We test the welds of pressurised-water reactor vessels during refuelling stops, and each test now ties up the pool crane for days. Our inspection team wants a swimming, wall-climbing underwater robot with a seven-axis arm.

1. Two machines a year.
2. It swims to the weld, drives along the wall and holds on while the arm works, without a hoist, at any depth down to 20 m. Vessels are 4.4 m in bore and clad in stainless steel.
3. From one stand, the probes reach welds up to 2 m above or below the machine's middle.
4. Payload is 10 kg, on an ISO 9409-1-50-4-M6 tool face. Scans run at 200 mm/s, and a point is found again within 0.1 mm.
5. Our eight immersible probes (56 x 36 x 24 mm) must all seat on the curved wall at once, each pressed with 5 to 20 N.
6. Mass in air is at most 400 kg. With the arm drawn in, it fits our handling frame: 2.3 m high, 1.5 m wide, 1.3 m deep.
7. With the supply dead and the probes fitted, it must not sink. We must be able to catch it with a 25 mm hook and pull with 1 kN. It is launched on a 5/8 in shackle.
8. The shore gives three-phase 200 V, 3 kW, and air at 6 bar.
9. A stop from shore must freeze the arm and leave the machine on the wall, whatever its controls are doing.
10. It works in borated water under gamma radiation, to IP68. Nothing may come loose in the vessel.

The maker is a general engineering firm with machining, sheet metal, welding, moulding and printing at hand. It has the usual suppliers of castings, forgings, drives, seals, pneumatics and electronics.

# The design

**Weight, water and a curved wall**

Twenty metres of water is 2 bar on every dry room. A machine that must not sink has to displace more litres than it weighs in kilograms, so mass and volume are one budget. The wall matters too. On a 4.4 m bore, a foot 200 mm from the centre line meets the wall tilted by 5.2° and 9 mm nearer than at the middle.

I first consider a fixed hull with the arm on its front. The shoulder would then stand about 0.8 m off the wall. To set the wrist 2 m out, the two long links would need 2.03 m between them, and the arm would have to work round its own hull. Instead I let the whole hull turn on a base that holds the wall, and hang the shoulder 844 mm from the turning axis. Links of 750 and 825 mm then put the probes about 2.4 m out. This slew is also a steady scanning axis, at the price of a large sealed bearing.

**Holding on**

Magnets lose much of their pull through stainless cladding. Thrusters alone fail on numbers. Four at 100 N press with 400 N, and at a friction of 0.5 on tyres 0.42 m from the axis they resist only 84 N m. The payload alone, at 2.65 m, asks 260 N m of the slew. With the arm's own weight in water I estimate 1250 N m, still to be tested.

So thrusters and wheels do the travelling, and four suction feet do the holding. A lip sealing at 138 mm diameter under 1.6 bar pulls with 2390 N, which at 0.5 gives about 1200 N of shear. The feet stand 518 mm from the axis, so the slew asks 1250 / (4 x 0.518) = 603 N of each. Each pad sits on a ball that tilts 8°. An aluminium ram in an acetal bush takes the side load, because an air cylinder's rod shouldn't.

The four wheels steer and drive. Their springs start at about 100 N per wheel, which is what the thrusters press, and two ball castors take over before the springs bottom.

**A dry drum that floats**

The hull is a welded 6061 drum of 820 mm with a 7.94 mm wall, where hoop stress is only 10 MPa. The flat back plate is the hard part. At 15.88 mm and clamped all round, it would reach 96 MPa and dish by 3 mm, against a yield of about 110 MPa beside welds, and it carries the slew. Two ribs inside hold it flat. I estimate 70 MPa beside their welds, to be proved by a pressure test. The lid is a spun dome of 4.76 mm that weighs 6.3 kg. A flat lid held to 50 MPa would need about 21 mm and weigh some 25 kg. The dome also adds 25 litres.

Drum and dome displace about 200 litres. Arm, base and rigid foam bring the estimate to 368 litres against 367 kg. The foam plate in front of the dome is cut down in a tank until the machine just rises. With the arm drawn in, I put the centre of buoyancy 65 mm above the centre of mass. With the arm half unfolded it tips the machine by an estimated 90 N m. The wall thrusters, 356 mm above and below the axis, can hold 4 x 100 x 0.356 = 142 N m.

**Eight joints without backlash**

At 1.81 m from shoulder to tool face, a planetary gearbox with one arc minute of play gives 0.53 mm, so it is out. All arm joints and the slew get hollow strain wave reducers with frameless motors. The stators are bonded straight into the aluminium links, which shed their heat to the water. Resolvers read the angles, since they stand radiation better than optical encoders.

Continuous torque is the lesser of the reducer's limit and 0.75 of motor torque times ratio:

- Slew: 0.75 x 12.7 x 160 = 1520 N m, for 1250.
- J1 and J2: 819 N m, for an estimated 520, of which the payload, counted at the tool face, is 178.
- J3 and J4: 281 N m, for 220.
- J5 and J6: 90 N m, for 32.
- J7: 30 N m, enough for 10 kg held 0.3 m off its axis.

These are loads in water. On deck the arm lies in a cradle. The brakes sit on the motor shafts, so the slew's 18 N m holds 2880 N m at the output.

Each pitch joint is a barrel between two cheeks. One cheek is driven; the other has a support bearing that is free along its axis, so only the reducer's bearing locates the barrel. The upper arm's tube sees about 12 MPa at its 6 mm socket wall, and under 20 MPa across the screw holes. Twelve M8 screws on a 196 mm circle carry the slew's rated 1520 N m into the hull by friction, and need 8.6 kN each at 0.15. The slew drum runs in two thin bearings 59 mm apart. If the full 1250 N m came as tilt, each would see 21 kN, which I must still hold against the supplier's rating.

**Fourteen small pods**

Six thrusters, four steerings and four wheel drives share one sealed pod: nose, can, shaft, two 6902 bearings and a lip seal. Apart from the motors, of which there are two kinds, one set of spares serves them all. A thruster takes 1.4 N m at 147 rad/s, or 205 W. In a 159 mm duct, 100 N needs 112 W in theory, so I count on 100 N and test it.

At two machines a year nothing earns a mould. Plates are laser cut and round parts turned; cheeks are milled, and propellers printed in nylon. Sealing faces on the hull are cut after welding, because welding moves them.

**Probes**

Each probe rides on its own two sprung rods and in a gimbal of 8°. Its springs give 7 N at rest and about 15 N after 12 mm. Across the row of four, the wall curves by about 4.5 mm and 3.7°, so all eight can seat.

**Lines, stop and service**

Power, fibre, air and the stop line arrive at four connectors on the hull. The stop connector is M16 and the mains M20, so they can't be swapped. Arm looms run inside the hollow joints. The tool's cable hangs outside in a slack bight.

The stop line drops a contactor. This cuts the motor bridges, the brakes and the valve supply together. The brakes fall in, the feet vent and their rods lock, while the suction pump runs on. On the controller's line alone the pump would die with the controller, so a break contact, which closes as the contactor drops, feeds it straight from the 24 V supply.

I build the base first, then set the hull on its drum, add the arm from shoulder to wrist, fit the tool and electronics, then close the dome and mount the trim foam on it last. In service, reducer, motor shaft, rotors and motor bearing leave a joint as one cartridge.

**Check against the brief**

- Volume: met, with no moulds or dies to pay off.
- Swimming and driving: to be tested in a tank.
- Holding to 20 m: from about 6 m down the pads have twice the grip that full reach asks, by calculation; their friction of 0.5 is to be tested. Missed above that, because there isn't 1.6 bar to draw: the margin shrinks, and the arm must work closer in. For the same grip near the surface, with about 1 bar to draw, the lips must grow to at least 138 x √1.6 = 175 mm. With their cable entries, the wheels' drives sweep 130 mm about steering axes 198 mm from the feet. Such pads need at least 130 + 88 = 218 mm, so the feet must also move 20 mm or more away from the wheels. The frame's arms and the valve pack, which stands close above one foot, must then move too, and their new places are still to be worked out.
- Reach of 2 m: met, 2.4 m.
- Payload: met on torque in water; the slew bearings' rating is open.
- Tool face: met, with four M6 on 50 mm, a 31.5 mm recess and a 6 mm pin.
- Scan at 200 mm/s: to be tested. Beyond 1.15 m the slew's 10°/s gives the speed alone, but the arm's joints must keep the probes on the weld and on the curved wall. Nearer in, they must add speed too.
- 0.1 mm: to be tested. At 2.4 m it is 9 arc seconds at the slew, and this is the target I trust least. Before release the errors of reducers, resolvers and feet must be added up; past 0.1 mm, slew and shoulder need angle sensors on their outputs.
- Probes: met, 7 to 15 N.
- Mass: not shown yet. The estimated 367 kg leaves 33 kg for the larger pads, the thrusters' drivers and their foam, which I must still add up. Size with the arm drawn in: met, about 2.0 x 1.3 x 1.1 m.
- Not sinking: to be tested. The estimate leaves one litre in hand, which is less than its own error, so it must be proved in a tank. Cutting the trim foam only takes lift away; if the machine comes out heavy, foam must be added. A heavier tool must bring its own float.
- Hook and shackle: the lug on top takes the shackle's 19 mm pin in a 22 mm hole, and the eye takes the hook in a 32 mm slot, both met. At 400 kg the lug sees 3924 / (26 x 12.7) = 12 MPa. A sideways 1 kN puts 47 MPa on the eye's legs and about 54 on the shell, against 110 beside welds. Catching the machine is to be tried, because the eye lies under the hull, behind the arm. While it hangs, the marker beside the lug must stand upright, clear of the rope.
- Supply: 3 kW is not proven, as the controller's limit rests on an assumed loss. Arm and slew at full rating make 1.7 kW at the joints, and the thrusters 1.2 kW at their shafts, which with losses is more than 3 kW. The 24 V side takes up to 336 W. If the supplies pass on 90 per cent, which I assume until the tank trial, 3000 x 0.9 - 336 = 2364 W are left at 48 V. The controller therefore caps the driver cards' summed current at 49 A by slowing arm and slew, never the thrusters, which keep the machine level and on the wall. The marker's 20 W come on top, so the cap must be reset from measured losses.
- Stop: freezing the arm is met by wiring, without the controller; the brakes hold at least 2.3 times the loads above. Staying on the wall is met only in part. While the feet hold, the stop contactor's break contact keeps the pump running, whatever the controller does. If the mains fail, check valves keep the suction only for a time, and how long has to be measured. A stop while it drives on its wheels also cuts the thrusters that press it on, so it then drifts off the wall: missed. After such a stop the wall thrusters must go on pressing, on drivers of their own that need neither contactor nor controller. A switch on shore must allow this only while the machine drives on the wall, so that a stop on deck or in open water still cuts them. How the motors pass from their cards to these drivers, and how the switch's signal comes down, is still to be worked out.
- IP68: to be tested; the shaft seals are for 3 bar.
- Borated water: to be tested on soaked samples, because stainless screws sit in aluminium; if it corrodes round them, sealant must keep the water out of their threads and from under their heads.
- Radiation: to be tested. The 1.9 mm steel shield over the driver cards stops less than a tenth of hard gamma. I must ask the buyer for the dose and work out what the electronics stand; whatever falls short needs a hardened type.
- Loose parts: screws are set with thread locker, and the upper arm's joint screws are also taped over. Tyres, lips, bumpers, side foam and the marker's glass cube hold by glue alone, so their bonds must first pass a pull test. To be proved by inspection after each dive.

The model that follows has neither the larger pads nor the wall thrusters' own drivers yet. I won't release it before both are put right. Whatever mass they add needs foam of its own.

design.py (build123d, millimetres) builds the pieces and their assembly, and ends with product, the parts list, where each made piece names the folder of its shop programs. Its other words: bodies: what moves as one, the first standing still; joins: how the copies of a body hold; joints: a tree, each at 0 in the pose drawn; stops: copies that meet at the end of a range; couples: gears, screws, belts and cables; springs: their two ends; cables: drawn only; order: each copy with the way it comes from, and how far; show: about six seconds of the product at work; stands: false if it is held, hung or bolted down; yearly: how many are made in a year; spec: the ratings, loads, sizes and flows of such a product; drives: what moves each axis; tools: tool points with their payload; balances: it walks, flies, swims or balances. Part 1 of 5:

FILE: design.py
"""A swimming, wall-climbing robot with a seven-axis arm that tests the welds of flooded reactor vessels."""

import math
from collections import defaultdict
from contextlib import contextmanager
from types import SimpleNamespace

from build123d import *


# ---- Fasteners, fits and seals
PITCH = {3: 0.5, 4: 0.7, 5: 0.8, 6: 1, 8: 1.25, 10: 1.5, 12: 1.5, 16: 1.5, 20: 1.5}  # M12 and up are fine threads
CLEAR = {3: 3.4, 4: 4.5, 5: 5.5, 6: 6.6, 8: 9, 10: 11}
HEAD = {3: 5.5, 4: 7, 5: 8.5, 6: 10, 8: 13, 10: 16}
KEY = {3: 2.5, 4: 3, 5: 4, 6: 5, 8: 6, 10: 8}
COUNTERBORE = {3: 6.5, 4: 8, 5: 10, 6: 11, 8: 15, 10: 18}
SUNK = 0.3  # a countersunk head lies this far under the face
PLAY = 0.1  # on the diameter of a spigot
BOND = 0.05  # on the diameter of a bonded seat
PRESS = 0.02  # interference on the diameter of a bearing's ring
PIN_PRESS = 0.03  # on that of a pin
SLIP = 0.03  # play on the diameter of a dowel, or of a bearing's ring that must be free to slide
CORD, GROOVE_W, GROOVE_H = 2.5, 3.15, 2  # EPDM O-rings, squeezed 20 per cent
SPIGOT = 8  # length of a spigot with one O-ring
SEAL_LEAD = {12: (2, 3), 60: (4, 4.5), 70: (4, 4.5), 90: (4.5, 5), 130: (5.5, 6)}  # DIN 3760: the cone that takes a shaft under its seal's lip, on the diameter and in length
SEAM, SEAM_WALL, SEAM_RING, SEAM_ROW, SEAM_SCREWS, SEAM_M = 36, 6, 7, 22, 8, 6  # tube joints: length, socket wall, O-ring and screws from the shoulder
PLATE_3, PLATE_5, PLATE_6, PLATE_8, PLATE_10, PLATE_13, PLATE_16, PLATE_19 = 3.04, 4.76, 6.35, 7.94, 9.53, 12.7, 15.88, 19.05  # stock plate

# ---- Hull. Its own z runs along the drum, away from the wall; its y is up.
AXIS_HEIGHT = 954
HULL_D, HULL_WALL, HULL_BACK, HULL_FRONT = 820, PLATE_8, -284.5, 30  # wall and back plate bear 2 bar, at a depth of 20 m
BACK_D, BACK_T, BACK_HOLE = 832, PLATE_16, 160
BACK_RIB_Y, BACK_RIB_TOP, BACK_RIB_H = 120, 286, 140  # two ribs keep the plate flat and run out up the shell: at 2 bar 70 MPa beside their welds, 45 in the shell's seam
BACK_RIB_SADDLE, BACK_RIB_HORN, BACK_RIB_NOSE, BACK_RIB_COPE = (340, 85), 210, 6, 16  # the cope passes the shell's seam and the leak sensor's cable
BACK_RIB_HOLE, BACK_RIB_HOLE_Y, BACK_RIB_HOLE_PITCH, BACK_RIB_HOLES = 60, 60, 90, 5  # lightening holes
BACK_SEAT_D, BACK_SEAT, RIM_T, DOME_RING_T = 300, 1, 17.5, 11  # as faced after welding
RIM_BORE, RIM_PCD, RIM_SCREWS = 740, 794, 24
SHELL_L = HULL_FRONT - DOME_RING_T - RIM_T - HULL_BACK
DOME_R, DOME_BASE, DOME_T = 720, 380, PLATE_5
DOME_RISE = DOME_R - math.sqrt(DOME_R**2 - DOME_BASE**2)
DOME_CORD, DOME_GROOVE_D, DOME_GROOVE_W, DOME_GROOVE_H = 3.5, 758, 4.8, 2.75
RIB_X, RIB_L, RIB_TOP, TRIM_HOLES_Y = 90, 340, 116, 140
TRIM_INNER, TRIM_OUTER, TRIM_GAP, TRIM_SPACER = (340, 480, 85), (380, 510, 110), 32, 16  # width, height, corner; the inner plate is foam, and fills the gap
RAIL_W, RAIL_L, RAIL_PITCH = 16, 280, 120
RAIL_X = (TRIM_OUTER[0] - RAIL_W) / 2
TRIM_HOLES = [(x, y) for x in (-RIB_X, RIB_X) for y in (-TRIM_HOLES_Y, TRIM_HOLES_Y)]
PORT_PCD = 720
PORT_ANGLES = {"wall": (45, 135, 225, 315), "dive": (5, 175), "camera": (205, 335), "probes": (270,)}  # cable ports in the back plate
ARM_PORTS, DEPTH_PORT, RELIEF_PORT = (280, 260), 250, 80  # the arm's power and its signals
SMALL_PORTS, LARGE_PORTS = (*sum(PORT_ANGLES.values(), ()), DEPTH_PORT), (*ARM_PORTS, RELIEF_PORT)
DECK_FROM, DECK_TO, DECK_W, DECK_Z = -117, 129, 64, -157
DECK_PORTS, MARKER_FEET = ((-103, -16), (-76, 0), (-49, 0), (112, -16), (112, 16), (-103, 16)), 28  # mains, stop line, marker, fibre, air, exhaust
CUBE_SEAT, CUBE_WAY, CUBE_WAY_X, CUBE_LEAD = 40, 3, 7, 1.2  # in the marker's ball: the corner cube's seat, and the way for the two leads of its lamp
LIFT_AT, LIFT_W, LIFT_RISE, LIFT_HOLE = 67, 48, 34, 22  # for launching; its hole lies across the deck, with room for a 5/8 in shackle
JIB_Y = 105
JIB_SOCKETS = {"Tether connector": (-250, 625), "Fibre connector": (-196, 663), "Air coupling": (-142, 717), "Stop connector": (-232, 514)}  # along the drum, above its axis
JIB_THREADS, JIB_BARREL = (20, 20, 20, 16), 45  # the stop line's is smaller, so that the mains can't be plugged into it; the barrels reach through the jib
EYE_W, EYE_SLOT, EYE_L, EYE_NECK, EYE_FOOT, EYE_X, EYE_ANGLE = 66, 32, 128, 24, 64, -64, 10

# ---- Floats: rigid closed-cell foam of 150 kg/m3 for 20 m of water, between hull and base, within the base and beside the arm's mount
HULL_FLOAT_D, HULL_FLOAT_BORE, HULL_FLOAT_T, HULL_FLOAT_PCD, HULL_FLOAT_SUNK, FLOAT_NOTCH = 752, 352, 56, 560, 15, 48
BASE_FLOAT_D, BASE_FLOAT_BORE, BASE_FLOAT_T, BASE_FLOAT_PCD = 546, 232, 50, 280
MOUNT_FLOAT_T, FLOAT_WASHER = 75, (6.4, 18, 0, 1.6)

# ---- Electronics on the inside of the back plate
CARD_W, CARD_L, CARD_T, CARD_X, CARD_LEVELS, CARD_GAP = 160, 220, 1.6, 228, 3, 35
CARD_HOLES = [(x, y) for x in (-74, 74) for y in (-104, 0, 104)]
MOTOR_PLUGS, POWER_PLUG, BRAKE_PLUG, SIGNAL_PLUG, WIRE_LEVEL = [(-72, y) for y in (-76, -26, 26, 76)], (72, 52), (-72, 51), (72, -52), 152
POWER_PITCH = 7.2  # between the two poles of a card's XT60 inlet
BOXES = {  # place, size, pitch of the two screws
    "Mains fuses": ((-225, 160), (85, 54, 70), 105),
    "Drive supply": ((0, 232), (240, 178, 64), 260),
    "Control supply": ((0, -180), (159, 97, 30), 179),
    "Controller": ((0, -288), (170, 105, 70), 190),
    "Fibre converter": ((-235, -168), (95, 70, 28), 115),
    "Stop contactor": ((235, -165), (75, 55, 78), 95),
    "Shunt regulator": ((-175, -265), (70, 50, 30), 90),
    "Inclinometer": ((178, 280), (50, 50, 24), 70),
    "Leak sensor": ((-180, 290), (30, 18, 10), 50),
    "Flaw detector": ((240, 170), (130, 70, 45), 150),
    "Backup battery": ((175, -270), (70, 50, 35), 90),
    "Branch fuses": ((138, -178), (46, 60, 50), 66),
    "Dump valve": ((-134, -182), (30, 84, 45), 58),
}
DUMP_PORTS, DUMP_PLUG = (-33, -18, -3, 12), 31  # along the valve: exhaust to the shore and from the feet, air to the feet and from the shore; its coil's plug
EARTH_AT, LOCK_WASHER_T, LUG_T, LUG_L = (-60, 345), 0.7, 1.5, 24
SHIELD_D, SHIELD_T, SHIELD_POST, SHIELD_PCD = 700, 1.9, 170, 630

# ---- Thrusters
DUCT_D, DUCT_BORE = 177.8, 158.75
DIVE_AT, DIVE_FOOT, DIVE_L, DIVE_STEP, DIVE_MOUTH, DIVE_SPIDER = (-166, 544), 88, 594, 520, 166, 24
WALL_PCD, WALL_SHORT, WALL_LONG, WALL_SPIDER, EAR_D, DUCT_PCD = 1008, 175, 275, 107, 192, 168
PROP_D, PROP_HUB, PROP_PITCH = 152, 32, 120
SHELF_Z, CLAMP_Z, CLAMP_D, CLAMP_LUG = 226, 362, 192, 118
POSTS = [(104, 45), (141, 45)]  # from the duct's axis: along the drum, toward the hull
POST_L = CLAMP_Z - SHELF_Z - PLATE_10

# ---- The sealed pod that thrusters, wheels and steering share. z = 0 is its mounting face. Inside
POD_D, POD_PILOT, POD_PCD, POD_BRACKET = 56, 26, 37, 8
POD_SHAFT, POD_TIP, POD_PIN, POD_HUB = 12, 30, 17, 10
POD_BEARING, POD_BEARINGS_Z, POD_SEAL = (15, 28, 7), (-8.5, -23.9), (12, 22, 7)  # 6902, static rating 2.25 kN: a steering's front bearing takes 1 kN at the wheel's rated torque, 1.8 at its peak
POD_COLLAR, POD_MOTOR_PILOT, POD_MOTOR_M, POD_TANG_W, POD_TANG_L = 18, 2, 3, 6.9, 7
POD_SEAM, POD_SPIGOT, POD_THREAD, POD_MOTOR_Z, POD_END = -9, 50, 48, -26, -117
POD_MOTOR_D, POD_MOTOR_L, POD_TANG, POD_HEADS_Z, POD_SPANNER = 45, 75, 4, -6, 29

# ---- Base. Its own z is that of the slew reducer, whose seat is z = 0. Inside
DRUM_TOP, DRUM_LAND, DRUM_BORE, DRUM_PCD, DRUM_GROOVE = 76, 290, 258, 196, 236
SLEW_BEARING, SLEW_BEARINGS_Z, SLEW_SEAL, SLEW_SEAL_Z = (279.4, 304.8, 12.7), (27.3, -31.7), (290, 320, 16), 42
RING_D, RING_FLANGE, RING_PCD, RING_FOOT, FRAME_Z, KEEPER_PCD = 340, 380, 360, -50, -22, 269
RING_TOP, SEAL_KEEPER_PCD = SLEW_SEAL_Z + SLEW_SEAL[2] + 0.5, 330
SLEW_FLANGE, SLEW_END, BASE_LEDGE, BASE_END, BASE_BORE, BASE_PCD, BASE_PORT_PCD, BASE_PORTS = 14, -155, -166, -186, 192, 207, 160, 14
AIR_PORTS, VALVE_PORTS, WALL_CAMERA_PORTS = (2, 4), (3, 10), (9, 11)  # air and exhaust; the valve pack's pump and bus, and its coils' supply with the pump's second feed
AIR_TUBE, FOOT_TUBES = 6, (4, 4, 4, 6)  # polyamide tubes, 6 x 4 and 4 x 2.5; each foot has four: out, in, lock and suction
VALVE_FACE, VALVE_COLUMNS, VALVE_ROWS = 54, (23, 37, 51, 65), (14, 30, 46, 62, 78)  # the valve pack's ports: a row for each foot, and one for its supplies
CYLINDER_BOSS, CYLINDER_BOSS_L, CYLINDER_PORTS_Z = 18, 36, -30
PAD_AT, STEER_AT, CASTOR_AT, WALL_CAMERA_AT, VALVE_AT = (200, 478), (292, 303), (350, -42), (400, 120), (-205, 515)
CYLINDER_D, CYLINDER_L, CYLINDER_PCD, PISTON_HOME, PAD_OUT, PAD_STROKE = 46, 116, 36, 14, 35, 50
FOOT_GUIDE_D, FOOT_GUIDE_L, FOOT_GUIDE_FLOOR, FOOT_GUIDE_PCD, FOOT_BUSH_D, FOOT_BUSH_L = 70, 112, 16, 58, 62, 46
RAM_D, RAM_BORE, RAM_FROM, RAM_TO, RAM_FLOOR = 56, 47.5, 52, 158, 6
PAD_BALL, PAD_D, PAD_PORT_R, PAD_PORT_Z, PAD_RING, PAD_SPANNER = 176, 140, 38, 180.5, 19, 56
WHEEL_D, WHEEL_RIM, WHEEL_FROM, WHEEL_W, AXLE_DROP, FORK_OFFSET = 96, 84, 24, 26, 62, 6.5
HULL_REACH = -356  # jib and gussets end here, clear of the base's screws and hoses as the hull slews
# From the frame the tyres reach 191 and the castors 176. So the castors take the load before the springs bottom, at 173, and no wheel bears more than 145 N.
# The cover of the base ends at 164, and the drawn-in pads at 172.
CASTOR_POST, WHEEL_PORTS = 86, ((6, 5), (7, 8), (0, 1), (13, 12))  # the ports of each wheel's steering and drive
WHEEL_GUIDE = SimpleNamespace(rod=10, m=8, head=(16, 7), length=100, seat=PLATE_19, bush=14, travel=18, half=46, wire=1.8, coils=14, free=118)
TOOL_GUIDE = SimpleNamespace(rod=6, m=5, head=(10, 4.5), length=40, seat=PLATE_8, bush=9, travel=12, half=22, wire=0.8, coils=8, free=40)  # 7 to 15 N on each probe
BUSH_FLANGE = 3

# ---- Arm: the shoulder's place from the hull's origin, link lengths, and each link's slope from +x
SHOULDER_AT, UPPER_ARM, FOREARM = (41, -844), 750, 825
BASE_SLOPE, UPPER_SLOPE, FOREARM_SLOPE, HAND_SLOPE = -45, 36, 101, 97
ARM_BASE_END, ARM_COVER_T, ARM_CUP, ARM_ENTRIES, MOUNT_PCD, MOUNT_W, GUSSET_Y = -160, 12, 50, 24, 192, 236, 104
MOUNT_T, MOUNT_SCREWS, MOUNT_GRIP, MOUNT_DOWEL, MOUNT_DOWEL_L = 17.5, (-88, -55, -22, 22, 55, 88), 11, 6, 24  # the mount plate is screwed and dowelled to each gusset's edge
ARM_COAX_ENTRY, ARM_BASE_LIGHT = 36, (20, 142, 18)  # the lightening holes' diameter, circle and count
UPPER_D, UPPER_FROM, SHOULDER_CONE, ROLL_3_SHOULDER = 106, 229, 150, -104
FORE_D, FORE_FROM, COLLAR_D, COLLAR_FROM, JUNCTION_FROM, JUNCTION_D, ROLL_5_SHOULDER = 100, 150, 112, 300, 372, 140, -100
JUNCTION_PORT, JUNCTION_TURN = 45, 215
# The probe plug and the purge valve have a flange with an O-ring, on a spot face of the forearm. Their screws clock them and bear the lever
PLUG = SimpleNamespace(z=-69, angle=250, turn=-35, length=150, d=30, flange=44, t=5, sunk=5, port=14, port_depth=16, ring=22, m=4, screw=12, pcd=35, screws=(90, 180, 270))
VENT = SimpleNamespace(z=315, angle=330, turn=0, length=90, d=18, flange=32, t=4, sunk=3, port=8, port_depth=12.5, ring=15, m=3, screw=10, pcd=25, screws=(60, 180, 300))
PLUG_WAY, PLUG_WAY_R = 12, 36.5  # from the plug's port to the room behind the brake
HAND_D, HAND_SEAT, ROLL_7_SHOULDER = 96, 180, -60
FORK_GAP, DADO, LID_FLANGE, LID_SPIGOT = 2, 3, 3.5, 7
NECK_ANGLES, NECK_LAND, NECK_RELIEF = (-30, 0, 30, 150, 180, 210), 7, 3  # the O-ring passes the barrel's edge freely, and meets a lead-in under it
DOWEL, DOWEL_OUT, HUB_DOWEL_L, PIVOT_DOWEL_L, IDLE_FLOAT = 4, 4, 32, 10, 0.8
MASTER_D, MASTER_DEPTH = 6, 5  # each joint's zero is set with a gauge that is pinned in this hole and lies against the next link
PLUG_HOLES = [(-84, 20), (-84, -10)]

# ---- Tool
FLANGE_T, FLANGE_PCD, FLANGE_RECESS = 22, 50, 31.5  # ISO 9409-1-50-4-M6
CHANGER_D, CHANGER_MASTER, CHANGER_TOOL, CHANGER_LEAD, FOOT_PCD = 104, 28, 20, 250, 84
FOOT_D, FOOT_T, FOOT_LUG, TILT_Z, STEM_BAR, STEM_TOP, STEM_SCREWS = 110, 8, (36, 12, 44), 30, 47, 63, 27
PROBE_PLATE, PROBE_SHIFT, HOLDER, PROBE = (346, 144), 26, (84, 60, 21), (56, 36, 24)
PROBES = [(PROBE_SHIFT + 94 * k, y) for k in (-1.5, -0.5, 0.5, 1.5) for y in (-40, 40)]
YOKE_BAR, YOKE_ARM, GIMBAL_Z, GIMBAL_RIM, GIMBAL_PLAY, GIMBAL_TILT = 8.9, 8, 25, 6, 0.3, 8  # the pivots lie at GIMBAL_Z over the yoke's foot, and GIMBAL_RIM under the holder's top
GIMBAL_PIN, GIMBAL_PIN_L, GIMBAL_PIN_IN, HOLDER_WINDOW, HOLDER_EDGE, PROBE_STUB = 3, 14, 5, 39.1, 4, (16, 8)  # the holder stops on the yoke's bar, and the probe on the window's walls

# ---- Cameras on the hull
CAMERA_Y, CAMERA_AT, CAMERA_TILT, BOOM_D, BOOM_BEND = 490, (-72, -452), 25, 15.875, 45
BOOM_ROOT, BOOM_X, BOOM_KNEE, BOOM_END = 30, -256, (-322, -412), (-140, -425)
CAMERA_HOLES, LAMP_AT, LAMP_HOLES = [(-30, -32), (-30, 32)], (66, -14), [(22, -16), (22, 16)]


def drive_size(**sizes):
    """One size of joint drive, with the stations along its axis. z = 0 is the seat of the reducer, and the output looks up."""
    s = SimpleNamespace(**sizes)
    s.cap_top = s.outz + s.seal[2] + 3
    s.hub_top = s.cap_top + FORK_GAP + SPIGOT
    s.input_end = s.outz + 1 - s.length
    s.stack_top = s.input_end - s.im - 8
    s.stack_foot = s.stack_top - s.stack
    s.bearing_top = s.stack_foot - s.winding - 2
    s.resolver_top = s.bearing_top - s.bearing[2] - 2
    s.brake_top = s.resolver_top - 13
    s.brake_end = s.brake_top - s.brake_l
    s.lead_r = s.brake_d / 2 + 2.6
    s.flange_start = 90 + 180 / s.n
    return s


def fork_size(s, **sizes):
    """Adds the sizes of the barrel and fork that make a pitch joint of a drive."""
    vars(s).update(sizes)
    s.end_inside = s.brake_end - s.room
    s.end_face = s.end_inside - s.seal[2] - s.idle_bearing[2] - 5
    s.middle = (s.cap_top + s.end_face) / 2
    s.span = s.cap_top - s.end_face + 2 * FORK_GAP
    s.root_t = SPIGOT + s.floor + s.root_room + LID_SPIGOT
    s.root_foot = s.root_top + s.root_t
    s.way = s.root_room
    s.way_z = SPIGOT + s.floor + s.root_room / 2 + 0.5
    s.cheek_t = SPIGOT + s.floor + s.pocket
    s.seat = s.root_foot + FORK_GAP + s.cap_top  # from the pitch axis back to the seat of the roll drive before it
    return s


# Rated, in N m, is the lesser of the reducer's limit for continuous torque and 0.75 of the motor's times the ratio. In water, with the arm stretched and its
# payload, the slew bears 1250 N m, J1 and J2 520, J3 and J4 220, J5 and J6 32.
# Core: a phase lead over its insulation, 1.5, 0.75, 0.5 and 0.35 mm2 for peaks of 16, 8, 4 and 3 A.
# Reducers are hollow units of the high-torque series; motors are wound to suit. All inside the links
SIZE_58 = drive_size(
    size=58, ratio=160, rated=1520, peak=3185, od=246, ft=20, pcd=226, n=12, m=8, body=201, depth=55, outz=40, length=106, bore=70, through=82,
    outd=170, opcd=130, on=12, om=10, ind=96, ipcd=84, im=4, reducer_g=(14200, 4200, 1330),
    motor=190, stack=20, winding=7, gap_d=144, torque=12.7, core=1.8, motor_g=(1220, 880, 1600), shaft=65, shaft_bore=57, liner=50.8,
    bearing=(65, 85, 10), resolver=90, brake_d=110, brake_l=24, brake_pcd=100, brake_m=4, brake_screw=30, brake_nm=18, socket_r=40,
    case=220, skirt=250, seal=SLEW_SEAL, cap_grip=20, cap_screw=35)
SIZE_45 = drive_size(
    size=45, ratio=160, rated=819, peak=1147, od=195, ft=16, pcd=180, n=18, m=6, body=160, depth=44, outz=32, length=85, bore=52, through=62,
    outd=134, opcd=100, on=12, om=8, ind=70, ipcd=61, im=4, reducer_g=(6800, 2000, 860),
    motor=115, stack=45, winding=6.5, gap_d=86, torque=7.4, core=1.8, motor_g=(990, 370, 1260), shaft=50, shaft_bore=40, liner=38.1,
    bearing=(50, 65, 7), resolver=70, brake_d=90, brake_l=24, brake_pcd=80, brake_m=4, brake_screw=30, brake_nm=8, socket_r=32,
    case=220, skirt=200, seal=(130, 160, 12), cap_grip=26, cap_screw=40, floor=9, out_screw=45)
SIZE_32 = drive_size(
    size=32, ratio=160, rated=281, peak=484, od=147, ft=11, pcd=132, n=12, m=5, body=115, depth=32.5, outz=25, length=65.5, bore=36, through=44,
    outd=97, opcd=72, on=12, om=5, ind=54, ipcd=45, im=4, reducer_g=(3060, 900, 400),
    motor=85, stack=23, winding=5.5, gap_d=63, torque=2.4, core=1.4, motor_g=(290, 170, 370), shaft=35, shaft_bore=28, liner=25.4,
    bearing=(35, 47, 7), resolver=52, brake_d=66, brake_l=20, brake_pcd=59, brake_m=3, brake_screw=25, brake_nm=3.2, socket_r=24,
    case=168, skirt=152, seal=(90, 110, 12), cap_grip=20, cap_screw=30, floor=5, out_screw=35)
SIZE_25 = drive_size(
    size=25, ratio=160, rated=90, peak=229, od=115, ft=9, pcd=102, n=12, m=4, body=90, depth=27.5, outz=21, length=55.5, bore=29, through=35,
    outd=76, opcd=57, on=12, om=4, ind=42, ipcd=35.5, im=3, reducer_g=(1428, 420, 200),
    motor=70, stack=10, winding=5, gap_d=51, torque=0.75, core=1.2, motor_g=(89, 103, 130), shaft=25, shaft_bore=20, liner=17.462,
    bearing=(25, 37, 7), resolver=42, brake_d=56, brake_l=15, brake_pcd=49, brake_m=3, brake_screw=20, brake_nm=1.2, socket_r=20,
    case=132, skirt=119, seal=(70, 90, 10), cap_grip=17, cap_screw=25, floor=7, out_screw=35)
SIZE_20 = drive_size(
    size=20, ratio=100, rated=30, peak=82, od=95, ft=8, pcd=84, n=12, m=3, body=74, depth=25.5, outz=19, length=51.5, bore=21, through=26,
    outd=62, opcd=46, on=8, om=4, ind=34, ipcd=27.5, im=3, reducer_g=(938, 276, 120),
    motor=60, stack=10, winding=4.5, gap_d=43, torque=0.5, core=1, motor_g=(68, 70, 100), shaft=20, shaft_bore=15, liner=12.7,
    bearing=(20, 32, 7), resolver=37, brake_d=50, brake_l=14, brake_pcd=43.5, brake_m=3, brake_screw=20, brake_nm=0.8, socket_r=14,
    case=114, skirt=99, seal=(60, 72, 8), cap_grip=14, cap_screw=20, floor=4, out_screw=30)
SHOULDER = fork_size(
    SIZE_45, joint="Shoulder", room=30, idle_bearing=(60, 78, 10), idle_bore=48, idle_screw=20, end_bore=196, end_pcd=208, end_m=5, end_screw=20,
    neck=110, neck_floor=87, neck_pcd=64, neck_m=8, neck_grip=56, neck_screw=70, neck_hole=36, channel=20, channel_r=71,
    root_top=115, root_room=22, breadth=156, lid=118, root_m=10, root_screw=35, root_xs=(26, 48),
    cheek_l=176, pocket=20, rim=18, cover_t=PLATE_8, cover_m=4, cover_screw=16, corner=24, light=(25, 82, 12))
ELBOW = fork_size(
    SIZE_32, joint="Elbow", room=24, idle_bearing=(50, 65, 7), idle_bore=38, idle_screw=12, end_bore=144, end_pcd=156, end_m=4, end_screw=16,
    neck=88, neck_floor=63.5, neck_pcd=60, neck_m=6, neck_grip=13, neck_screw=25, neck_hole=28, channel=14, channel_r=51.5,
    root_top=89, root_room=16, breadth=168, lid=86, root_m=8, root_screw=25, root_xs=(26, 52),
    cheek_l=156, pocket=16, rim=18, cover_t=PLATE_6, cover_m=4, cover_screw=16, corner=24, light=(20, 58.5, 11))
WRIST = fork_size(
    SIZE_25, joint="Wrist", room=17, idle_bearing=(40, 52, 7), idle_bore=30, idle_screw=16, end_bore=110, end_pcd=121, end_m=4, end_screw=16,
    neck=66, neck_floor=49, neck_pcd=44, neck_m=5, neck_grip=11, neck_screw=20, neck_hole=18, channel=10, channel_r=41.5,
    root_top=125, root_room=13, breadth=112, lid=70, root_m=6, root_screw=25, root_xs=(17, 31),
    cheek_l=174, pocket=12, rim=16, cover_t=PLATE_6, cover_m=3, cover_screw=12, corner=22, light=None)
BRAKE_START, SOCKET_ANGLE, LEAD_ANGLE, RESOLVER_ANGLE, STATOR_RIM, COVER_EDGE, LINER_WALL = 30, 210, 168, 175, 2, 3, 1.2
# Each joint has two connectors, which stand on edge along the brake's back, so that the looms reach them without rising from it: thickness, mated length and height
PHASE_SOCKET, SIGNAL_SOCKET, SOCKET_GAP, SOCKET_WALL, SOCKET_PLAY = (5.2, 24, 11.9), (8.3, 25, 12.85), 6, 1.2, 0.3
PHASE_X, SIGNAL_X, SOCKET_LEVEL = -(SOCKET_GAP + PHASE_SOCKET[0]) / 2, (SOCKET_GAP + SIGNAL_SOCKET[0]) / 2, SOCKET_WALL + 6
SOCKET_HOLDER_L, SOCKET_HOLDER_H, SOCKET_SCREW, SOCKET_GRIP = 11, 12, 6.5, 6
LIGHT_FROM, LIGHT_TO = 145, 395  # a barrel's lightening holes (diameter, radius, count) leave this side of the neck whole
BRAKE_CORE, RESOLVER_PAIR, COAX_D, LEAK_D = 0.8, 1.3, 4.7, 2.5  # the eight micro-coaxial lines of the probes are one bundle
UPPER_TO = UPPER_ARM - ELBOW.seat + ROLL_3_SHOULDER
JUNCTION_TO = FOREARM - WRIST.seat + ROLL_5_SHOULDER


# ---- Sketches and features that many pieces share
UP, DOWN = (Align.CENTER, Align.CENTER, Align.MIN), (Align.CENTER, Align.CENTER, Align.MAX)
FLIP = Rot(180, 0, 0)
FEATURES = []  # the sections, holes and threads of the piece last built: its programs and its list of threads are made from them


def rounded(*corners):
    """A flat outline through corners (x, y), or (x, y, radius) where they are round."""
    face = Face(Wire.make_polygon([c[:2] for c in corners]))
    for x, y, radius in (c for c in corners if len(c) == 3):
        face = face.fillet_2d(radius, [face.vertices().sort_by_distance((x, y, 0))[0]])
    return face if face.normal_at().Z > 0 else -face


def half_section(*corners):
    """The half section of a turned piece: corners (r, z), (r, z, chamfer) or (r, z, -radius)."""
    points = []
    for before, corner, after in zip(corners[-1:] + corners[:-1], corners, corners[1:] + corners[:1]):
        here = Vector(corner[:2])
        if len(corner) == 2:
            points.append(corner)
        elif corner[2] < 0:
            points.append((*corner[:2], -corner[2]))
        else:
            points += [tuple(here + (Vector(other[:2]) - here).normalized() * corner[2])[:2] for other in (before, after)]
    face = Plane.XZ * rounded(*points)
    FEATURES.append({"section": face})
    return face


def ring_groove(d, z, way):
    """The corners of an O-ring's groove in a spigot for a bore d, passed in that way along z."""
    top, floor, a, b = (d - PLAY) / 2, d / 2 - GROOVE_H, z - way * GROOVE_W / 2, z + way * GROOVE_W / 2
    return (top, a), (floor, a), (floor, b), (top, b)


def spigot(d, shoulder, way, length=SPIGOT, ring=None):
    """The corners of a sealed spigot for a bore d, from its shoulder to its tip."""
    r = (d - PLAY) / 2
    return (r, shoulder), *ring_groove(d, shoulder + way * (ring or length / 2), way), (r, shoulder + way * length, 0.6)


def seal_lead(d, end, way):
    """The corners of the cone with which a shaft enters its lip seal, from its end to its land, which lies that way along z."""
    less, length = SEAL_LEAD[round(d)]
    return ((d - less) / 2, end), (d / 2, end + way * length, -2)


def tube_spigot(outside, shoulder, way):
    return spigot(outside - 2 * SEAM_WALL, shoulder, way, SEAM, SEAM_RING)


def tube_bore(outside):
    return outside - 2 * SEAM_WALL - 14


def polar(r, angle):
    return r * math.cos(math.radians(angle)), r * math.sin(math.radians(angle))


def on_face(points, z, under=False):
    """Places on a face that looks up, or down."""
    return [Pos(x, y, z) * (FLIP if under else Pos()) for x, y in points]


def bolt_circle(pcd, count, z, start=None, under=False):
    start = 180 / count if start is None else start
    return on_face([polar(pcd / 2, start + k * 360 / count) for k in range(count)], z, under)


def radial(d, z, angles):
    """Places on a cylinder, looking outward."""
    return [Rot(0, 0, angle) * Pos(d / 2, 0, z) * Rot(0, 90, 0) for angle in angles]


def seam_row(d, z):
    return radial(d, z, [(k + 0.5) * 360 / SEAM_SCREWS for k in range(SEAM_SCREWS)])


def drill(places, d, depth, sink=0, fine=False, flat=False):
    """Holes down from each place. sink: diameter of a countersink or lead-in; fine: reamed or bored; flat: with a flat floor."""
    FEATURES.append({"places": places, "d": d, "depth": depth, "sink": sink, "fine": fine, "flat": flat})
    with Locations(*places):
        Cylinder(d / 2, depth, align=DOWN, mode=Mode.SUBTRACT)
        if sink:
            with Locations((0, 0, (d - sink) / 2)):
                Cone(d / 2, sink / 2 + 0.5, (sink - d) / 2 + 0.5, align=UP, mode=Mode.SUBTRACT)


def countersink(places, m, depth):
    drill(places, CLEAR[m], depth, sink=2.24 * m + 2 * SUNK)


def counterbore(places, m, head_depth, depth):
    drill(places, COUNTERBORE[m], head_depth, flat=True)
    drill([p * Pos(0, 0, -head_depth) for p in places], CLEAR[m], depth - head_depth)


def tap(places, m, depth, through=False):
    """Tapped holes; a blind one is drilled three pitches deeper."""
    core, drilled = round(m - PITCH[m], 1), depth if through else depth + 3 * PITCH[m]
    FEATURES.append({"places": places, "d": core, "depth": drilled, "tap": m, "tap_depth": depth, "through": through})
    with Locations(*places):
        Cylinder(m / 2, depth, align=DOWN, mode=Mode.SUBTRACT)
        if not through:
            Cylinder(core / 2, drilled, align=DOWN, mode=Mode.SUBTRACT)


def thread(male, d, pitch, start, end):
    """A thread on the piece's own axis."""
    FEATURES.append({"male": male, "d": d, "pitch": pitch, "from": [0, 0, start], "to": [0, 0, end]})


def sleeve(bore, outside, low, high, edge=0):
    """The half section of a plain ring."""
    return half_section((bore / 2, low), (outside / 2, low, edge)[:3 if edge else 2], (outside / 2, high, edge)[:3 if edge else 2], (bore / 2, high))


def link_frame(origin, slope):
    """A frame whose z runs along a link of that slope, and whose y is the pitch axis."""
    return Pos(origin) * Rot(0, 90 - slope, 0)


def frame(origin, x, z):
    return Plane(origin, x_dir=x, z_dir=z).location


# ---- Hull
def make_back_plate():
    with BuildPart() as plate:
        with BuildSketch() as outline:
            Circle(BACK_D / 2)
            with PolarLocations(WALL_PCD / 2, 4, 45):  # an ear for each wall thruster
                Circle(EAR_D / 2)
            fillet([v for v in outline.vertices() if abs(v.X) > 100 and abs(Vector(v).length - BACK_D / 2) < 0.01], 25)
            with PolarLocations(WALL_PCD / 2, 4, 45):
                Circle(DUCT_BORE / 2, mode=Mode.SUBTRACT)
        extrude(amount=-BACK_T)
        drill([Pos(0, 0, -BACK_T) * FLIP], BACK_SEAT_D, BACK_SEAT, flat=True)
        drill([Pos(0, 0, BACK_SEAT - BACK_T) * FLIP], BACK_HOLE, BACK_T - BACK_SEAT, fine=True)
        drill(bolt_circle(DRUM_PCD, 12, 0), CLEAR[8], BACK_T)
        drill([ear * p for ear in wall_ducts() for p in bolt_circle(DUCT_PCD, 4, 0)], CLEAR[4], BACK_T)
        tap([hull_port(a) for a in SMALL_PORTS], 12, BACK_T, through=True)
        tap([hull_port(a) for a in LARGE_PORTS], 20, BACK_T, through=True)
        tap(on_face([(side * CARD_X + x, y) for side in (-1, 1) for x, y in CARD_HOLES], 0), 4, 8)
        tap(on_face([(x + side * pitch / 2, y) for (x, y), _, pitch in BOXES.values() for side in (-1, 1)], 0), 4, 8)
        tap([*bolt_circle(SHIELD_PCD, 4, 0), Pos(*EARTH_AT), *bolt_circle(HULL_FLOAT_PCD, 6, -BACK_T, under=True)], 6, 8.5)
    return plate.part


def wall_ducts():
    return [Rot(0, 0, a) * Pos(WALL_PCD / 2, 0, 0) for a in PORT_ANGLES["wall"]]


def hull_port(angle):
    return Rot(0, 0, angle) * Pos(PORT_PCD / 2, 0, -BACK_T) * FLIP


def make_back_rib():
    """Stands on edge on the inside of the back plate. Each end is welded to the shell, and tapers out up it."""
    end = math.floor(10 * math.sqrt((HULL_D / 2 - HULL_WALL) ** 2 - (BACK_RIB_Y + PLATE_10 / 2) ** 2)) / 10
    side = [(end, 0), (end, BACK_RIB_HORN), (end - BACK_RIB_NOSE, BACK_RIB_HORN), (*BACK_RIB_SADDLE, 60), (BACK_RIB_TOP / 2, BACK_RIB_H, 60)]
    with BuildPart() as rib:
        with BuildSketch():
            add(rounded(*side, *[(-x, *rest) for x, *rest in side[::-1]]))
            with Locations((-end, 0), (end, 0)):
                Circle(BACK_RIB_COPE, mode=Mode.SUBTRACT)
            with Locations((0, BACK_RIB_HOLE_Y)):
                with GridLocations(BACK_RIB_HOLE_PITCH, 0, BACK_RIB_HOLES, 1):
                    Circle(BACK_RIB_HOLE / 2, mode=Mode.SUBTRACT)
        extrude(amount=PLATE_10)
    return rib.part


def hull_float_outline():
    with BuildSketch() as outline:
        Circle(HULL_FLOAT_D / 2)
        with Locations(*[Rot(0, 0, a) * Pos(PORT_PCD / 2 + FLOAT_NOTCH / 2, 0) for a in SMALL_PORTS + LARGE_PORTS]):  # a notch for each port
            SlotCenterToCenter(FLOAT_NOTCH, FLOAT_NOTCH, mode=Mode.SUBTRACT)
    return outline.face()


def make_hull_float():
    """Lies on the outside of the back plate, round the slew ring; z = 0 is the face that looks at the base."""
    with BuildPart() as ring:
        extrude(hull_float_outline(), HULL_FLOAT_T)
        drill([FLIP], HULL_FLOAT_BORE, HULL_FLOAT_T)
        drill(bolt_circle(HULL_FLOAT_PCD, 6, 0, under=True), 20, HULL_FLOAT_SUNK, flat=True)
        drill(bolt_circle(HULL_FLOAT_PCD, 6, HULL_FLOAT_SUNK, under=True), 8, HULL_FLOAT_T - HULL_FLOAT_SUNK)
    return ring.part


def make_hull_shell():
    with BuildPart() as shell:
        with BuildSketch():
            Circle(HULL_D / 2)
            Circle(HULL_D / 2 - HULL_WALL, mode=Mode.SUBTRACT)
        extrude(amount=SHELL_L)
        drill([Pos(y, HULL_D / 2, DECK_Z + x - HULL_BACK) * Rot(-90, 0, 0) for x, y in DECK_PORTS], 14, HULL_WALL + 1)  # under the glands of the deck
    return shell.part


def rim_outline():
    with BuildSketch() as outline:
        Circle(HULL_D / 2)
        Circle(RIM_BORE / 2, mode=Mode.SUBTRACT)
    return outline.face()


def make_hull_rim():
    with BuildPart() as rim:
        extrude(rim_outline(), RIM_T)
        tap(bolt_circle(RIM_PCD, RIM_SCREWS, RIM_T), 6, 10.5)
    return rim.part


def face_groove(d, width):
    with BuildSketch() as groove:
        Circle((d + width) / 2)
        Circle((d - width) / 2, mode=Mode.SUBTRACT)
    return groove.sketch


def make_dome_ring():
    with BuildPart() as ring:
        extrude(rim_outline(), DOME_RING_T)
        extrude(face_groove(DOME_GROOVE_D, DOME_GROOVE_W), DOME_GROOVE_H, mode=Mode.SUBTRACT)
        countersink(bolt_circle(RIM_PCD, RIM_SCREWS, DOME_RING_T), 6, DOME_RING_T)
    return ring.part


def make_dome():
    """Spun with its crown at the origin and its mouth up."""
    sweep_angle = math.degrees(math.asin(DOME_BASE / DOME_R))
    with BuildPart() as dome:
        with BuildSketch(Plane.XZ):
            with BuildLine():
                inside = CenterArc((0, DOME_R), DOME_R, -90, sweep_angle)
                outside = CenterArc((0, DOME_R), DOME_R + DOME_T, -90, sweep_angle)
                Line(inside @ 0, outside @ 0)
                Line(inside @ 1, outside @ 1)
            make_face()
        revolve(axis=Axis.Z)
    return dome.part


def make_trim_rib():
    """Stands on the dome; x runs up the dome, y out from the dome ring's face."""
    with BuildPart() as rib:
        with BuildSketch():
            add(rounded((-RIB_L / 2, 0), (RIB_L / 2, 0), (RIB_L / 2, RIB_TOP, 8), (-RIB_L / 2, RIB_TOP, 8)))
            with Locations((0, DOME_RISE - DOME_R)):
                Circle(math.sqrt((DOME_R + DOME_T) ** 2 - (RIB_X - PLATE_13 / 2) ** 2), mode=Mode.SUBTRACT)
        extrude(amount=PLATE_13)
        tap([Pos(x, RIB_TOP, PLATE_13 / 2) * Rot(-90, 0, 0) for x in (-TRIM_HOLES_Y, TRIM_HOLES_Y)], 8, 11.5)
    return rib.part


def trim_outline(width, height, corner):
    with BuildSketch() as outline:
        Rectangle(width, height)
        chamfer(outline.vertices(), corner)
        fillet(outline.vertices(), 8)
    return outline.face()


def make_inner_trim_plate():
    """A float. It is cut down in the tank until the robot only just rises."""
    with BuildPart() as plate:
        extrude(trim_outline(*TRIM_INNER), TRIM_GAP)
        drill(on_face(TRIM_HOLES, TRIM_GAP), TRIM_SPACER + 0.5, TRIM_GAP)
    return plate.part


def rail_screws(z):
    return on_face([(0, k * RAIL_PITCH) for k in (-1, 0, 1)], z)


def make_outer_trim_plate():
    with BuildPart() as plate:
        extrude(trim_outline(*TRIM_OUTER), PLATE_3)
        drill(on_face(TRIM_HOLES, PLATE_3), CLEAR[8], PLATE_3)
        drill([Pos(side * RAIL_X, 0) * p for side in (-1, 1) for p in rail_screws(PLATE_3)], CLEAR[5], PLATE_3)
    return plate.part


def make_trim_rail():
    """Stiffens an edge of the outer trim plate."""
    with BuildPart() as rail:
        with BuildSketch():
            RectangleRounded(RAIL_W, RAIL_L, 3)
        extrude(amount=PLATE_13)
        tap(rail_screws(PLATE_13), 5, PLATE_13, through=True)
    return rail.part


def make_trim_spacer():
    with BuildPart() as spacer:
        revolve(sleeve(CLEAR[8], TRIM_SPACER, 0, TRIM_GAP, 0.5), Axis.Z)
    return spacer.part


def make_deck():
    with BuildPart() as deck:
        with BuildSketch():
            with Locations(((DECK_FROM + DECK_TO) / 2, 0)):
                RectangleRounded(DECK_TO - DECK_FROM, DECK_W, 12)
        extrude(amount=PLATE_19)
        tap(on_face(DECK_PORTS, PLATE_19), 16, PLATE_19, through=True)
        tap(on_face([(-MARKER_FEET, 0), (MARKER_FEET, 0)], PLATE_19), 5, 9)
    return deck.part


def make_lifting_lug():
    with BuildPart() as lug:
        with BuildSketch():
            Rectangle(LIFT_W, LIFT_RISE, align=(Align.CENTER, Align.MIN))
            with Locations((0, LIFT_RISE)):
                Circle(LIFT_W / 2)
                Circle(LIFT_HOLE / 2, mode=Mode.SUBTRACT)
        extrude(amount=PLATE_13)
    return lug.part


def make_jib():
    """Carries the tether's connectors and the eye for its strain relief; x runs along the drum, y up from its axis."""
    foot = math.floor(10 * math.sqrt((HULL_D / 2) ** 2 - JIB_Y**2)) / 10
    with BuildPart() as jib:
        with BuildSketch():
            add(rounded((HULL_BACK + 7, foot), (-195, foot), (-198, 590, 60), (-98, 700, 30), (-140, 765, 30), (-215, 715, 80), (-290, 690, 20), (-305, 630, 40), (HULL_REACH, 590, 25),
                        (-340, 455, 30), (HULL_BACK + 7, 420)))
            with Locations((-312, 570)):
                Circle(16, mode=Mode.SUBTRACT)
        extrude(amount=PLATE_13)
        for at, m in zip(JIB_SOCKETS.values(), JIB_THREADS):
            drill(on_face([at], PLATE_13), m + 0.5, PLATE_13)
    return jib.part


def bent(points, radius, d):
    FEATURES.append({"path": points, "radius": radius, "d": d})
    with BuildPart() as rod:
        with BuildLine() as path:
            FilletPolyline(*points, radius=radius)
        with BuildSketch(Plane(points[0], z_dir=Vector(points[1]) - Vector(points[0]))):
            Circle(d / 2)
        sweep(path=path.wire())
    return rod.part


def make_recovery_eye():
    """Its long foot spreads a pull across the eye over the shell, up to the rim."""
    half = EYE_W / 2
    with BuildPart() as eye:
        with BuildSketch():
            add(rounded((-EYE_FOOT, 0), (EYE_FOOT, 0), (EYE_FOOT, -8, 4), (half, -EYE_NECK, 20), (half, -EYE_L), (-half, -EYE_L), (-half, -EYE_NECK, 20), (-EYE_FOOT, -8, 4)))
            with Locations((0, -EYE_L)):
                Circle(half)
            SlotCenterPoint((0, -EYE_L / 2 - EYE_NECK), (0, -EYE_L), EYE_SLOT, mode=Mode.SUBTRACT)
        extrude(amount=PLATE_19)
    return eye.part


def boom_path(side):
    out, down = polar(HULL_D / 2, BOOM_ROOT)
    return [(BOOM_X, side * out, -down), (BOOM_X, side * CAMERA_Y, -down * CAMERA_Y / out), (BOOM_KNEE[0], side * CAMERA_Y, BOOM_KNEE[1]), (BOOM_END[0], side * CAMERA_Y, BOOM_END[1])]


def make_near_boom():
    return bent(boom_path(-1), BOOM_BEND, BOOM_D)


def make_far_boom():
    return bent(boom_path(1), BOOM_BEND, BOOM_D)


def camera_places():
    """The camera's and the lamp's seat on the camera plate; x runs along the drum, y up from its axis."""
    camera = Pos(*CAMERA_AT) * Rot(0, 0, CAMERA_TILT)
    return camera, Pos(CAMERA_AT[0] + LAMP_AT[0], CAMERA_AT[1] + LAMP_AT[1])


def make_camera_plate():
    end, way = Vector(BOOM_END), (Vector(BOOM_END) - Vector(BOOM_KNEE)).normalized()
    across = Vector(-way.Y, way.X) * 16
    camera, lamp = camera_places()
    with BuildPart() as plate:
        with BuildSketch():
            add(rounded(tuple(end + across)[:2], tuple(end - across)[:2], (-100, -508, 12), (30, -494, 10), (30, -428, 10), (-60, -408, 20)))
        extrude(amount=PLATE_10)
        drill([camera * p for p in on_face(CAMERA_HOLES, PLATE_10)] + [lamp * p for p in on_face(LAMP_HOLES, PLATE_10)], CLEAR[6], PLATE_10)
    return plate.part


def over_gussets(xs, z, under=False):
    return on_face([(x, side * (GUSSET_Y + PLATE_13 / 2)) for side in (-1, 1) for x in xs], z, under)


def make_mount_plate():
    """Is finished on its own. It holds the gussets in their places while they are welded to the hull."""
    with BuildPart() as plate:
        with BuildSketch():
            RectangleRounded(MOUNT_W - 12, MOUNT_W + 12, 10)
            Circle(60, mode=Mode.SUBTRACT)
        extrude(amount=MOUNT_T)
        drill(bolt_circle(MOUNT_PCD, 8, MOUNT_T), CLEAR[10], MOUNT_T)
        counterbore(over_gussets(MOUNT_SCREWS, MOUNT_T), 6, MOUNT_T - MOUNT_GRIP, MOUNT_T)
        drill(over_gussets([0], MOUNT_T), MOUNT_DOWEL - PIN_PRESS, MOUNT_T, fine=True)
    return plate.part


def gusset_edge(spare=0):
    """The two ends of the edge that the mount plate lies on, with so much spare metal on it."""
    middle = Vector(SHOULDER_AT) - Vector(polar(SHOULDER.seat - ARM_BASE_END + ARM_COVER_T + MOUNT_T - spare, BASE_SLOPE))
    return [tuple(middle + Vector(polar(side * 100, BASE_SLOPE + 90)))[:2] for side in (1, -1)]


def gusset_outline(spare=0):
    """x runs along the drum, y up from its axis."""
    hull, start, end = -math.sqrt((HULL_D / 2) ** 2 - GUSSET_Y**2), HULL_BACK + 1, HULL_BACK + SHELL_L - 1
    high, low = gusset_edge()
    return rounded((start, hull), (end, hull), (end, -410, 6), (-115, -430, 30), (high[0] - 14, high[1] + 14, 8), *gusset_edge(spare), *[low][:bool(spare)], (HULL_REACH, -584, 20),
                   (HULL_REACH, -520, 20), (-310, -470, 20), (-310, -422, 10), (start, -410))


def make_mount_gusset():
    """Joins the mount plate to the hull, from back plate to rim."""
    high, low = map(Vector, gusset_edge())
    edge = frame((high + low) / 2 + Vector(0, 0, PLATE_13 / 2), high - low, Vector(polar(1, BASE_SLOPE)))
    with BuildPart() as gusset:
        extrude(gusset_outline(), PLATE_13)
        tap([edge * Pos(x, 0) for x in MOUNT_SCREWS], 6, 15.5)
        drill([edge], MOUNT_DOWEL + SLIP, MOUNT_DOWEL_L / 2 + 2, fine=True)
    return gusset.part


def mount_float_outline():
    """Keeps mostly within the gusset's outline, on the hull's side of the mount plate."""
    return rounded((-308, -402, 10), (-112, -402, 10), (-112, -429, 10), (-312, -629, 15), (HULL_REACH + 4, -584, 20), (HULL_REACH + 4, -520, 20), (-308, -470, 20))


def make_mount_float():
    with BuildPart() as block:
        extrude(mount_float_outline(), MOUNT_FLOAT_T)
    return block.part


def make_shield():
    with BuildPart() as shield:
        with BuildSketch():
            Circle(SHIELD_D / 2)
            Rectangle(SHIELD_D, 490, mode=Mode.INTERSECT)
            RectangleRounded(2 * CARD_X - CARD_W - 40, 390, 30, mode=Mode.SUBTRACT)  # it covers the cards, and leaves the middle open
        extrude(amount=SHIELD_T)
        drill(bolt_circle(SHIELD_PCD, 4, SHIELD_T), CLEAR[8], SHIELD_T)
    return shield.part


def make_shield_post():
    with BuildPart() as post:
        revolve(sleeve(0, 22, 0, SHIELD_POST, 1), Axis.Z)
        tap([Pos(0, 0, SHIELD_POST)], 8, 15)
        tap([FLIP], 6, 13)
    return post.part


def make_driver_card():
    with BuildPart() as card:
        with BuildSketch():
            Rectangle(CARD_W, CARD_L)
        extrude(amount=CARD_T)
        drill(on_face(CARD_HOLES, CARD_T), 4.3, CARD_T)
    return card.part


def make_marker_ball():
    with BuildPart() as ball:
        with BuildSketch(Plane.XZ):
            with Locations((0, 32)):
                Circle(35)
            with Locations((CLEAR[6] / 2, 0)):
                Rectangle(40, 62, align=(Align.MIN, Align.MIN), mode=Mode.INTERSECT)
            add(rounded((0, 14), (6, 14), (6, CUBE_SEAT), (12.75, CUBE_SEAT), (12.75, 70), (0, 70)), mode=Mode.SUBTRACT)
        revolve(axis=Axis.Z)
        with Locations((CUBE_WAY_X, 0)):  # it opens into the room over the screw's head, which takes the leads' slack
            Box(CUBE_WAY, CUBE_WAY, CUBE_SEAT, align=UP, mode=Mode.SUBTRACT)
    return ball.part


# ---- Thrusters
def spider_screws(z):
    return radial(DUCT_D, z + PLATE_8 / 2, (60, 180, 300))


def make_dive_duct():
    bore, outside, mouth = DUCT_BORE / 2, DUCT_D / 2, DIVE_MOUTH / 2
    with BuildPart() as duct:
        revolve(half_section((bore, 0, 1.5), (outside, 0, 1.5), (outside, DIVE_STEP, 3), (mouth, DIVE_STEP), (mouth, DIVE_L, 2.2), (bore, DIVE_L, 0.6)), Axis.Z)
        countersink(spider_screws(DIVE_SPIDER), 4, outside - bore + 1)
    return duct.part


def wall_duct(length):
    bore, outside = DUCT_BORE / 2, DUCT_D / 2
    with BuildPart() as duct:
        revolve(half_section((bore, 0, 0.5), (outside, 0, 0.5), (outside, length, 2), (bore, length, 4)), Axis.Z)
        tap(bolt_circle(DUCT_PCD, 4, 0, under=True), 4, 20.5)
        countersink(spider_screws(WALL_SPIDER), 4, outside - bore + 1)
    return duct.part


def make_upper_wall_duct():
    return wall_duct(WALL_SHORT)


def make_lower_wall_duct():
    return wall_duct(WALL_LONG)


def pod_screws(z):
    return bolt_circle(POD_PCD, 4, z)


def pod_motor_screws(z):
    return bolt_circle(POD_PCD, 4, z, 0)

def make_spider():
    tip = DUCT_BORE / 2 - 0.1
    with BuildPart() as spider:
        with BuildSketch() as outline:
            Circle(POD_D / 2)
            with PolarLocations(0, 3, 60):
                Rectangle(tip + 1, 12, align=(Align.MIN, Align.CENTER))
            Circle(tip, mode=Mode.INTERSECT)
            fillet([v for v in outline.vertices() if abs(v.Y) > 1 and Vector(v).length < POD_D / 2 + 0.1], 6)
            Circle(POD_PILOT / 2 + 0.15, mode=Mode.SUBTRACT)
        extrude(amount=PLATE_8)
        countersink(pod_screws(PLATE_8), 4, PLATE_8)
        tap(radial(2 * tip, PLATE_8 / 2, (60, 180, 300)), 4, 12)
    return spider.part


def pin_hole(d):
    return radial(d, POD_PIN, [0])


def make_propeller():
    stations = ((PROP_HUB / 2 - 4, 20, 5), (36, 36, 4), (58, 48, 3), (PROP_D / 2 - 3, 44, 2.2))  # radius, chord, thickness
    with BuildPart() as propeller:
        revolve(half_section((POD_SHAFT / 2 + 0.1, POD_HUB), (PROP_HUB / 2, POD_HUB), (PROP_HUB / 2, 58, -13), (0, 58), (0, POD_TIP + 1), (POD_SHAFT / 2 + 0.1, POD_TIP + 1)), Axis.Z)
        for blade in (60, 180, 300):
            for r, chord, thickness in stations:
                with BuildSketch(Plane(Rot(0, 0, blade) * Pos(0, 0, 30) * Plane.YZ.offset(r).location)):
                    Ellipse(chord / 2, thickness / 2, rotation=math.degrees(math.atan2(PROP_PITCH, 2 * math.pi * r)))
            loft()
        drill(pin_hole(PROP_HUB), 4.3, PROP_HUB)
    return propeller.part


def make_duct_shelf():
    """Welded to the hull, with a saddle for the dive duct; the origin is the duct's axis, and y points to the hull."""
    hull = DIVE_AT[1] - math.sqrt((HULL_D / 2) ** 2 - SHELF_Z**2)
    with BuildPart() as shelf:
        with BuildSketch():
            add(rounded((-100, hull), (-100, 50, 8), (60, 50), (90, 25, 10), (162, 25, 12), (162, 80, 20), (120, hull)))
            Circle(DUCT_D / 2 + 0.1, mode=Mode.SUBTRACT)
        extrude(amount=PLATE_10)
        drill(on_face(POSTS, PLATE_10), CLEAR[8], PLATE_10)
    return shelf.part


def make_duct_post():
    with BuildPart() as post:
        revolve(sleeve(0, 22, 0, POST_L, 1), Axis.Z)
        tap([Pos(0, 0, POST_L), FLIP], 8, 18)
    return post.part


def clamp_screw(y):
    return Pos(-CLAMP_LUG + 11, y, PLATE_19 / 2) * Rot(90, 0, 0)


def make_duct_clamp():
    with BuildPart() as clamp:
        with BuildSketch():
            Circle(CLAMP_D / 2)
            add(rounded((60, -20), (160, 22, 14), (160, 68, 14), (40, 68)))
            add(rounded((-CLAMP_LUG, -16, 3), (-80, -16), (-80, 16), (-CLAMP_LUG, 16, 3)))
            Circle(DUCT_D / 2 + 0.05, mode=Mode.SUBTRACT)
            Rectangle(CLAMP_LUG + 1, 3, align=(Align.MAX, Align.CENTER), mode=Mode.SUBTRACT)  # the slit
        extrude(amount=PLATE_19)
        drill(on_face(POSTS, PLATE_19), CLEAR[8], PLATE_19)
        drill([clamp_screw(-16)], CLEAR[6], 14.5)
        tap([clamp_screw(16) * FLIP], 6, 14.5, through=True)
    return clamp.part


# ---- The sealed pod
def make_pod_nose():
    """The shaft with its bearings slides in from behind against the shoulder, and the motor's pilot keeps it there."""
    seal, bore, thread_r = POD_SEAL[1] / 2, (POD_BEARING[1] + SLIP) / 2, POD_THREAD / 2
    shoulder, seal_seat, land = POD_BEARINGS_Z[0] + POD_BEARING[2], POD_BRACKET - POD_SEAL[2], POD_SEAM - 7.5
    with BuildPart() as nose:
        revolve(half_section(
            (seal, POD_BRACKET, 0.4), (POD_PILOT / 2, POD_BRACKET, 0.4), (POD_PILOT / 2, 0), (POD_D / 2, 0, 0.8), (POD_D / 2, POD_SEAM, 0.3),
            *spigot(POD_SPIGOT, POD_SEAM, -1, 7.5), (thread_r - 1.1, land), (thread_r - 1.1, land - 2.5), (thread_r, land - 2.5), (thread_r, POD_MOTOR_Z, 1),
            (bore, POD_MOTOR_Z, 0.5), (bore, shoulder), (seal - 0.75, shoulder), (seal - 0.75, seal_seat), (seal, seal_seat)), Axis.Z)
        thread(True, POD_THREAD, 1.5, POD_MOTOR_Z, land - 2.5)
        counterbore(pod_motor_screws(0), POD_MOTOR_M, -POD_HEADS_Z, -POD_MOTOR_Z)
        tap(pod_screws(0), 4, 10)
    return nose.part


def make_pod_can():
    thread_r, mouth, floor = POD_THREAD / 2, POD_SEAM - 8, POD_END + 8
    with BuildPart() as can:
        revolve(half_section(
            (POD_SPIGOT / 2, POD_SEAM, 0.6), (POD_D / 2, POD_SEAM, 0.3), (POD_D / 2, POD_END, -10), (0, POD_END), (0, floor), (thread_r - 0.8, floor),
            (thread_r - 0.8, mouth - 14), (thread_r + 0.2, mouth - 14), (thread_r + 0.2, mouth - 10), (thread_r, mouth - 10), (thread_r, mouth), (POD_SPIGOT / 2, mouth)), Axis.Z)
        thread(False, POD_THREAD, 1.5, mouth, mouth - 10)
        tap([Pos(0, 0, POD_END) * FLIP], 12, floor - POD_END, through=True)
        drill(bolt_circle(POD_SPANNER, 2, POD_END, under=True), 4, 4)  # for a pin spanner
    return can.part


def tang_pocket():
    with BuildSketch() as pocket:
        SlotCenterToCenter(POD_TANG_W, POD_TANG + PLAY)
    return pocket.face()


def make_pod_shaft():
    """A bearing is pressed by its inner ring onto each journal, which is k5, up to the collar between them."""
    journal, collar, (front, end), width = (POD_BEARING[0] + PRESS / 2) / 2, POD_COLLAR / 2, POD_BEARINGS_Z, POD_BEARING[2]
    land = POD_SHAFT - PRESS
    with BuildPart() as shaft:
        revolve(half_section(
            (0, POD_TIP), *seal_lead(land, POD_TIP, -1), (land / 2, front + width, -0.8), (journal, front + width, 0.4), (journal, front), (collar, front), (collar, end + width),
            (journal, end + width), (journal, end, 0.4), (0, end)), Axis.Z)
        extrude(Pos(0, 0, end) * tang_pocket(), POD_TANG_L, mode=Mode.SUBTRACT)  # for the motor's tang
        drill(pin_hole(POD_SHAFT), 4 - PIN_PRESS, POD_SHAFT, fine=True)
    return shaft.part


# ---- Base
def motor_bore(s, chamber):
    """The inside of a housing that is its motor's case, from the chamber behind the brake to the reducer's seat. The shaft's bearing slides in its bore."""
    stator, seat = (s.motor + BOND) / 2, (s.bearing[1] + SLIP) / 2
    return ((chamber, s.brake_top), ((s.resolver + BOND) / 2, s.brake_top, 0.4), ((s.resolver + BOND) / 2, s.resolver_top), (seat, s.resolver_top),
            (seat, s.bearing_top, 0.6), (s.motor / 2 - STATOR_RIM, s.bearing_top), (s.motor / 2 - STATOR_RIM, s.stack_foot),
            (stator, s.stack_foot), (stator, -s.depth - 1, 0.6), (s.body / 2 + 0.02, -s.depth - 1), (s.body / 2 + 0.02, 0, 0.6))


def cap_seat(s):
    """The spigot of a housing that its seal cap slips over."""
    return *spigot(s.skirt, -10, 1, 10)[::-1], (s.case / 2, -10, 0.5)


def flange_screws(s, z):
    return bolt_circle(s.pcd, s.n, z, s.flange_start)


def brake_screws(s, z):
    return bolt_circle(s.brake_pcd, 3, z, BRAKE_START, under=True)


def motor_holes(s):
    tap(flange_screws(s, 0), s.m, s.cap_screw - s.cap_grip + 1.5)
    tap(brake_screws(s, s.brake_top), s.brake_m, s.brake_screw - s.brake_l + 1.5)
    drill(on_face([polar(s.lead_r, LEAD_ANGLE)], s.brake_top, under=True), 4.5, (s.stack_foot if s is SIZE_20 else s.bearing_top) - s.brake_top)  # the motor's leads
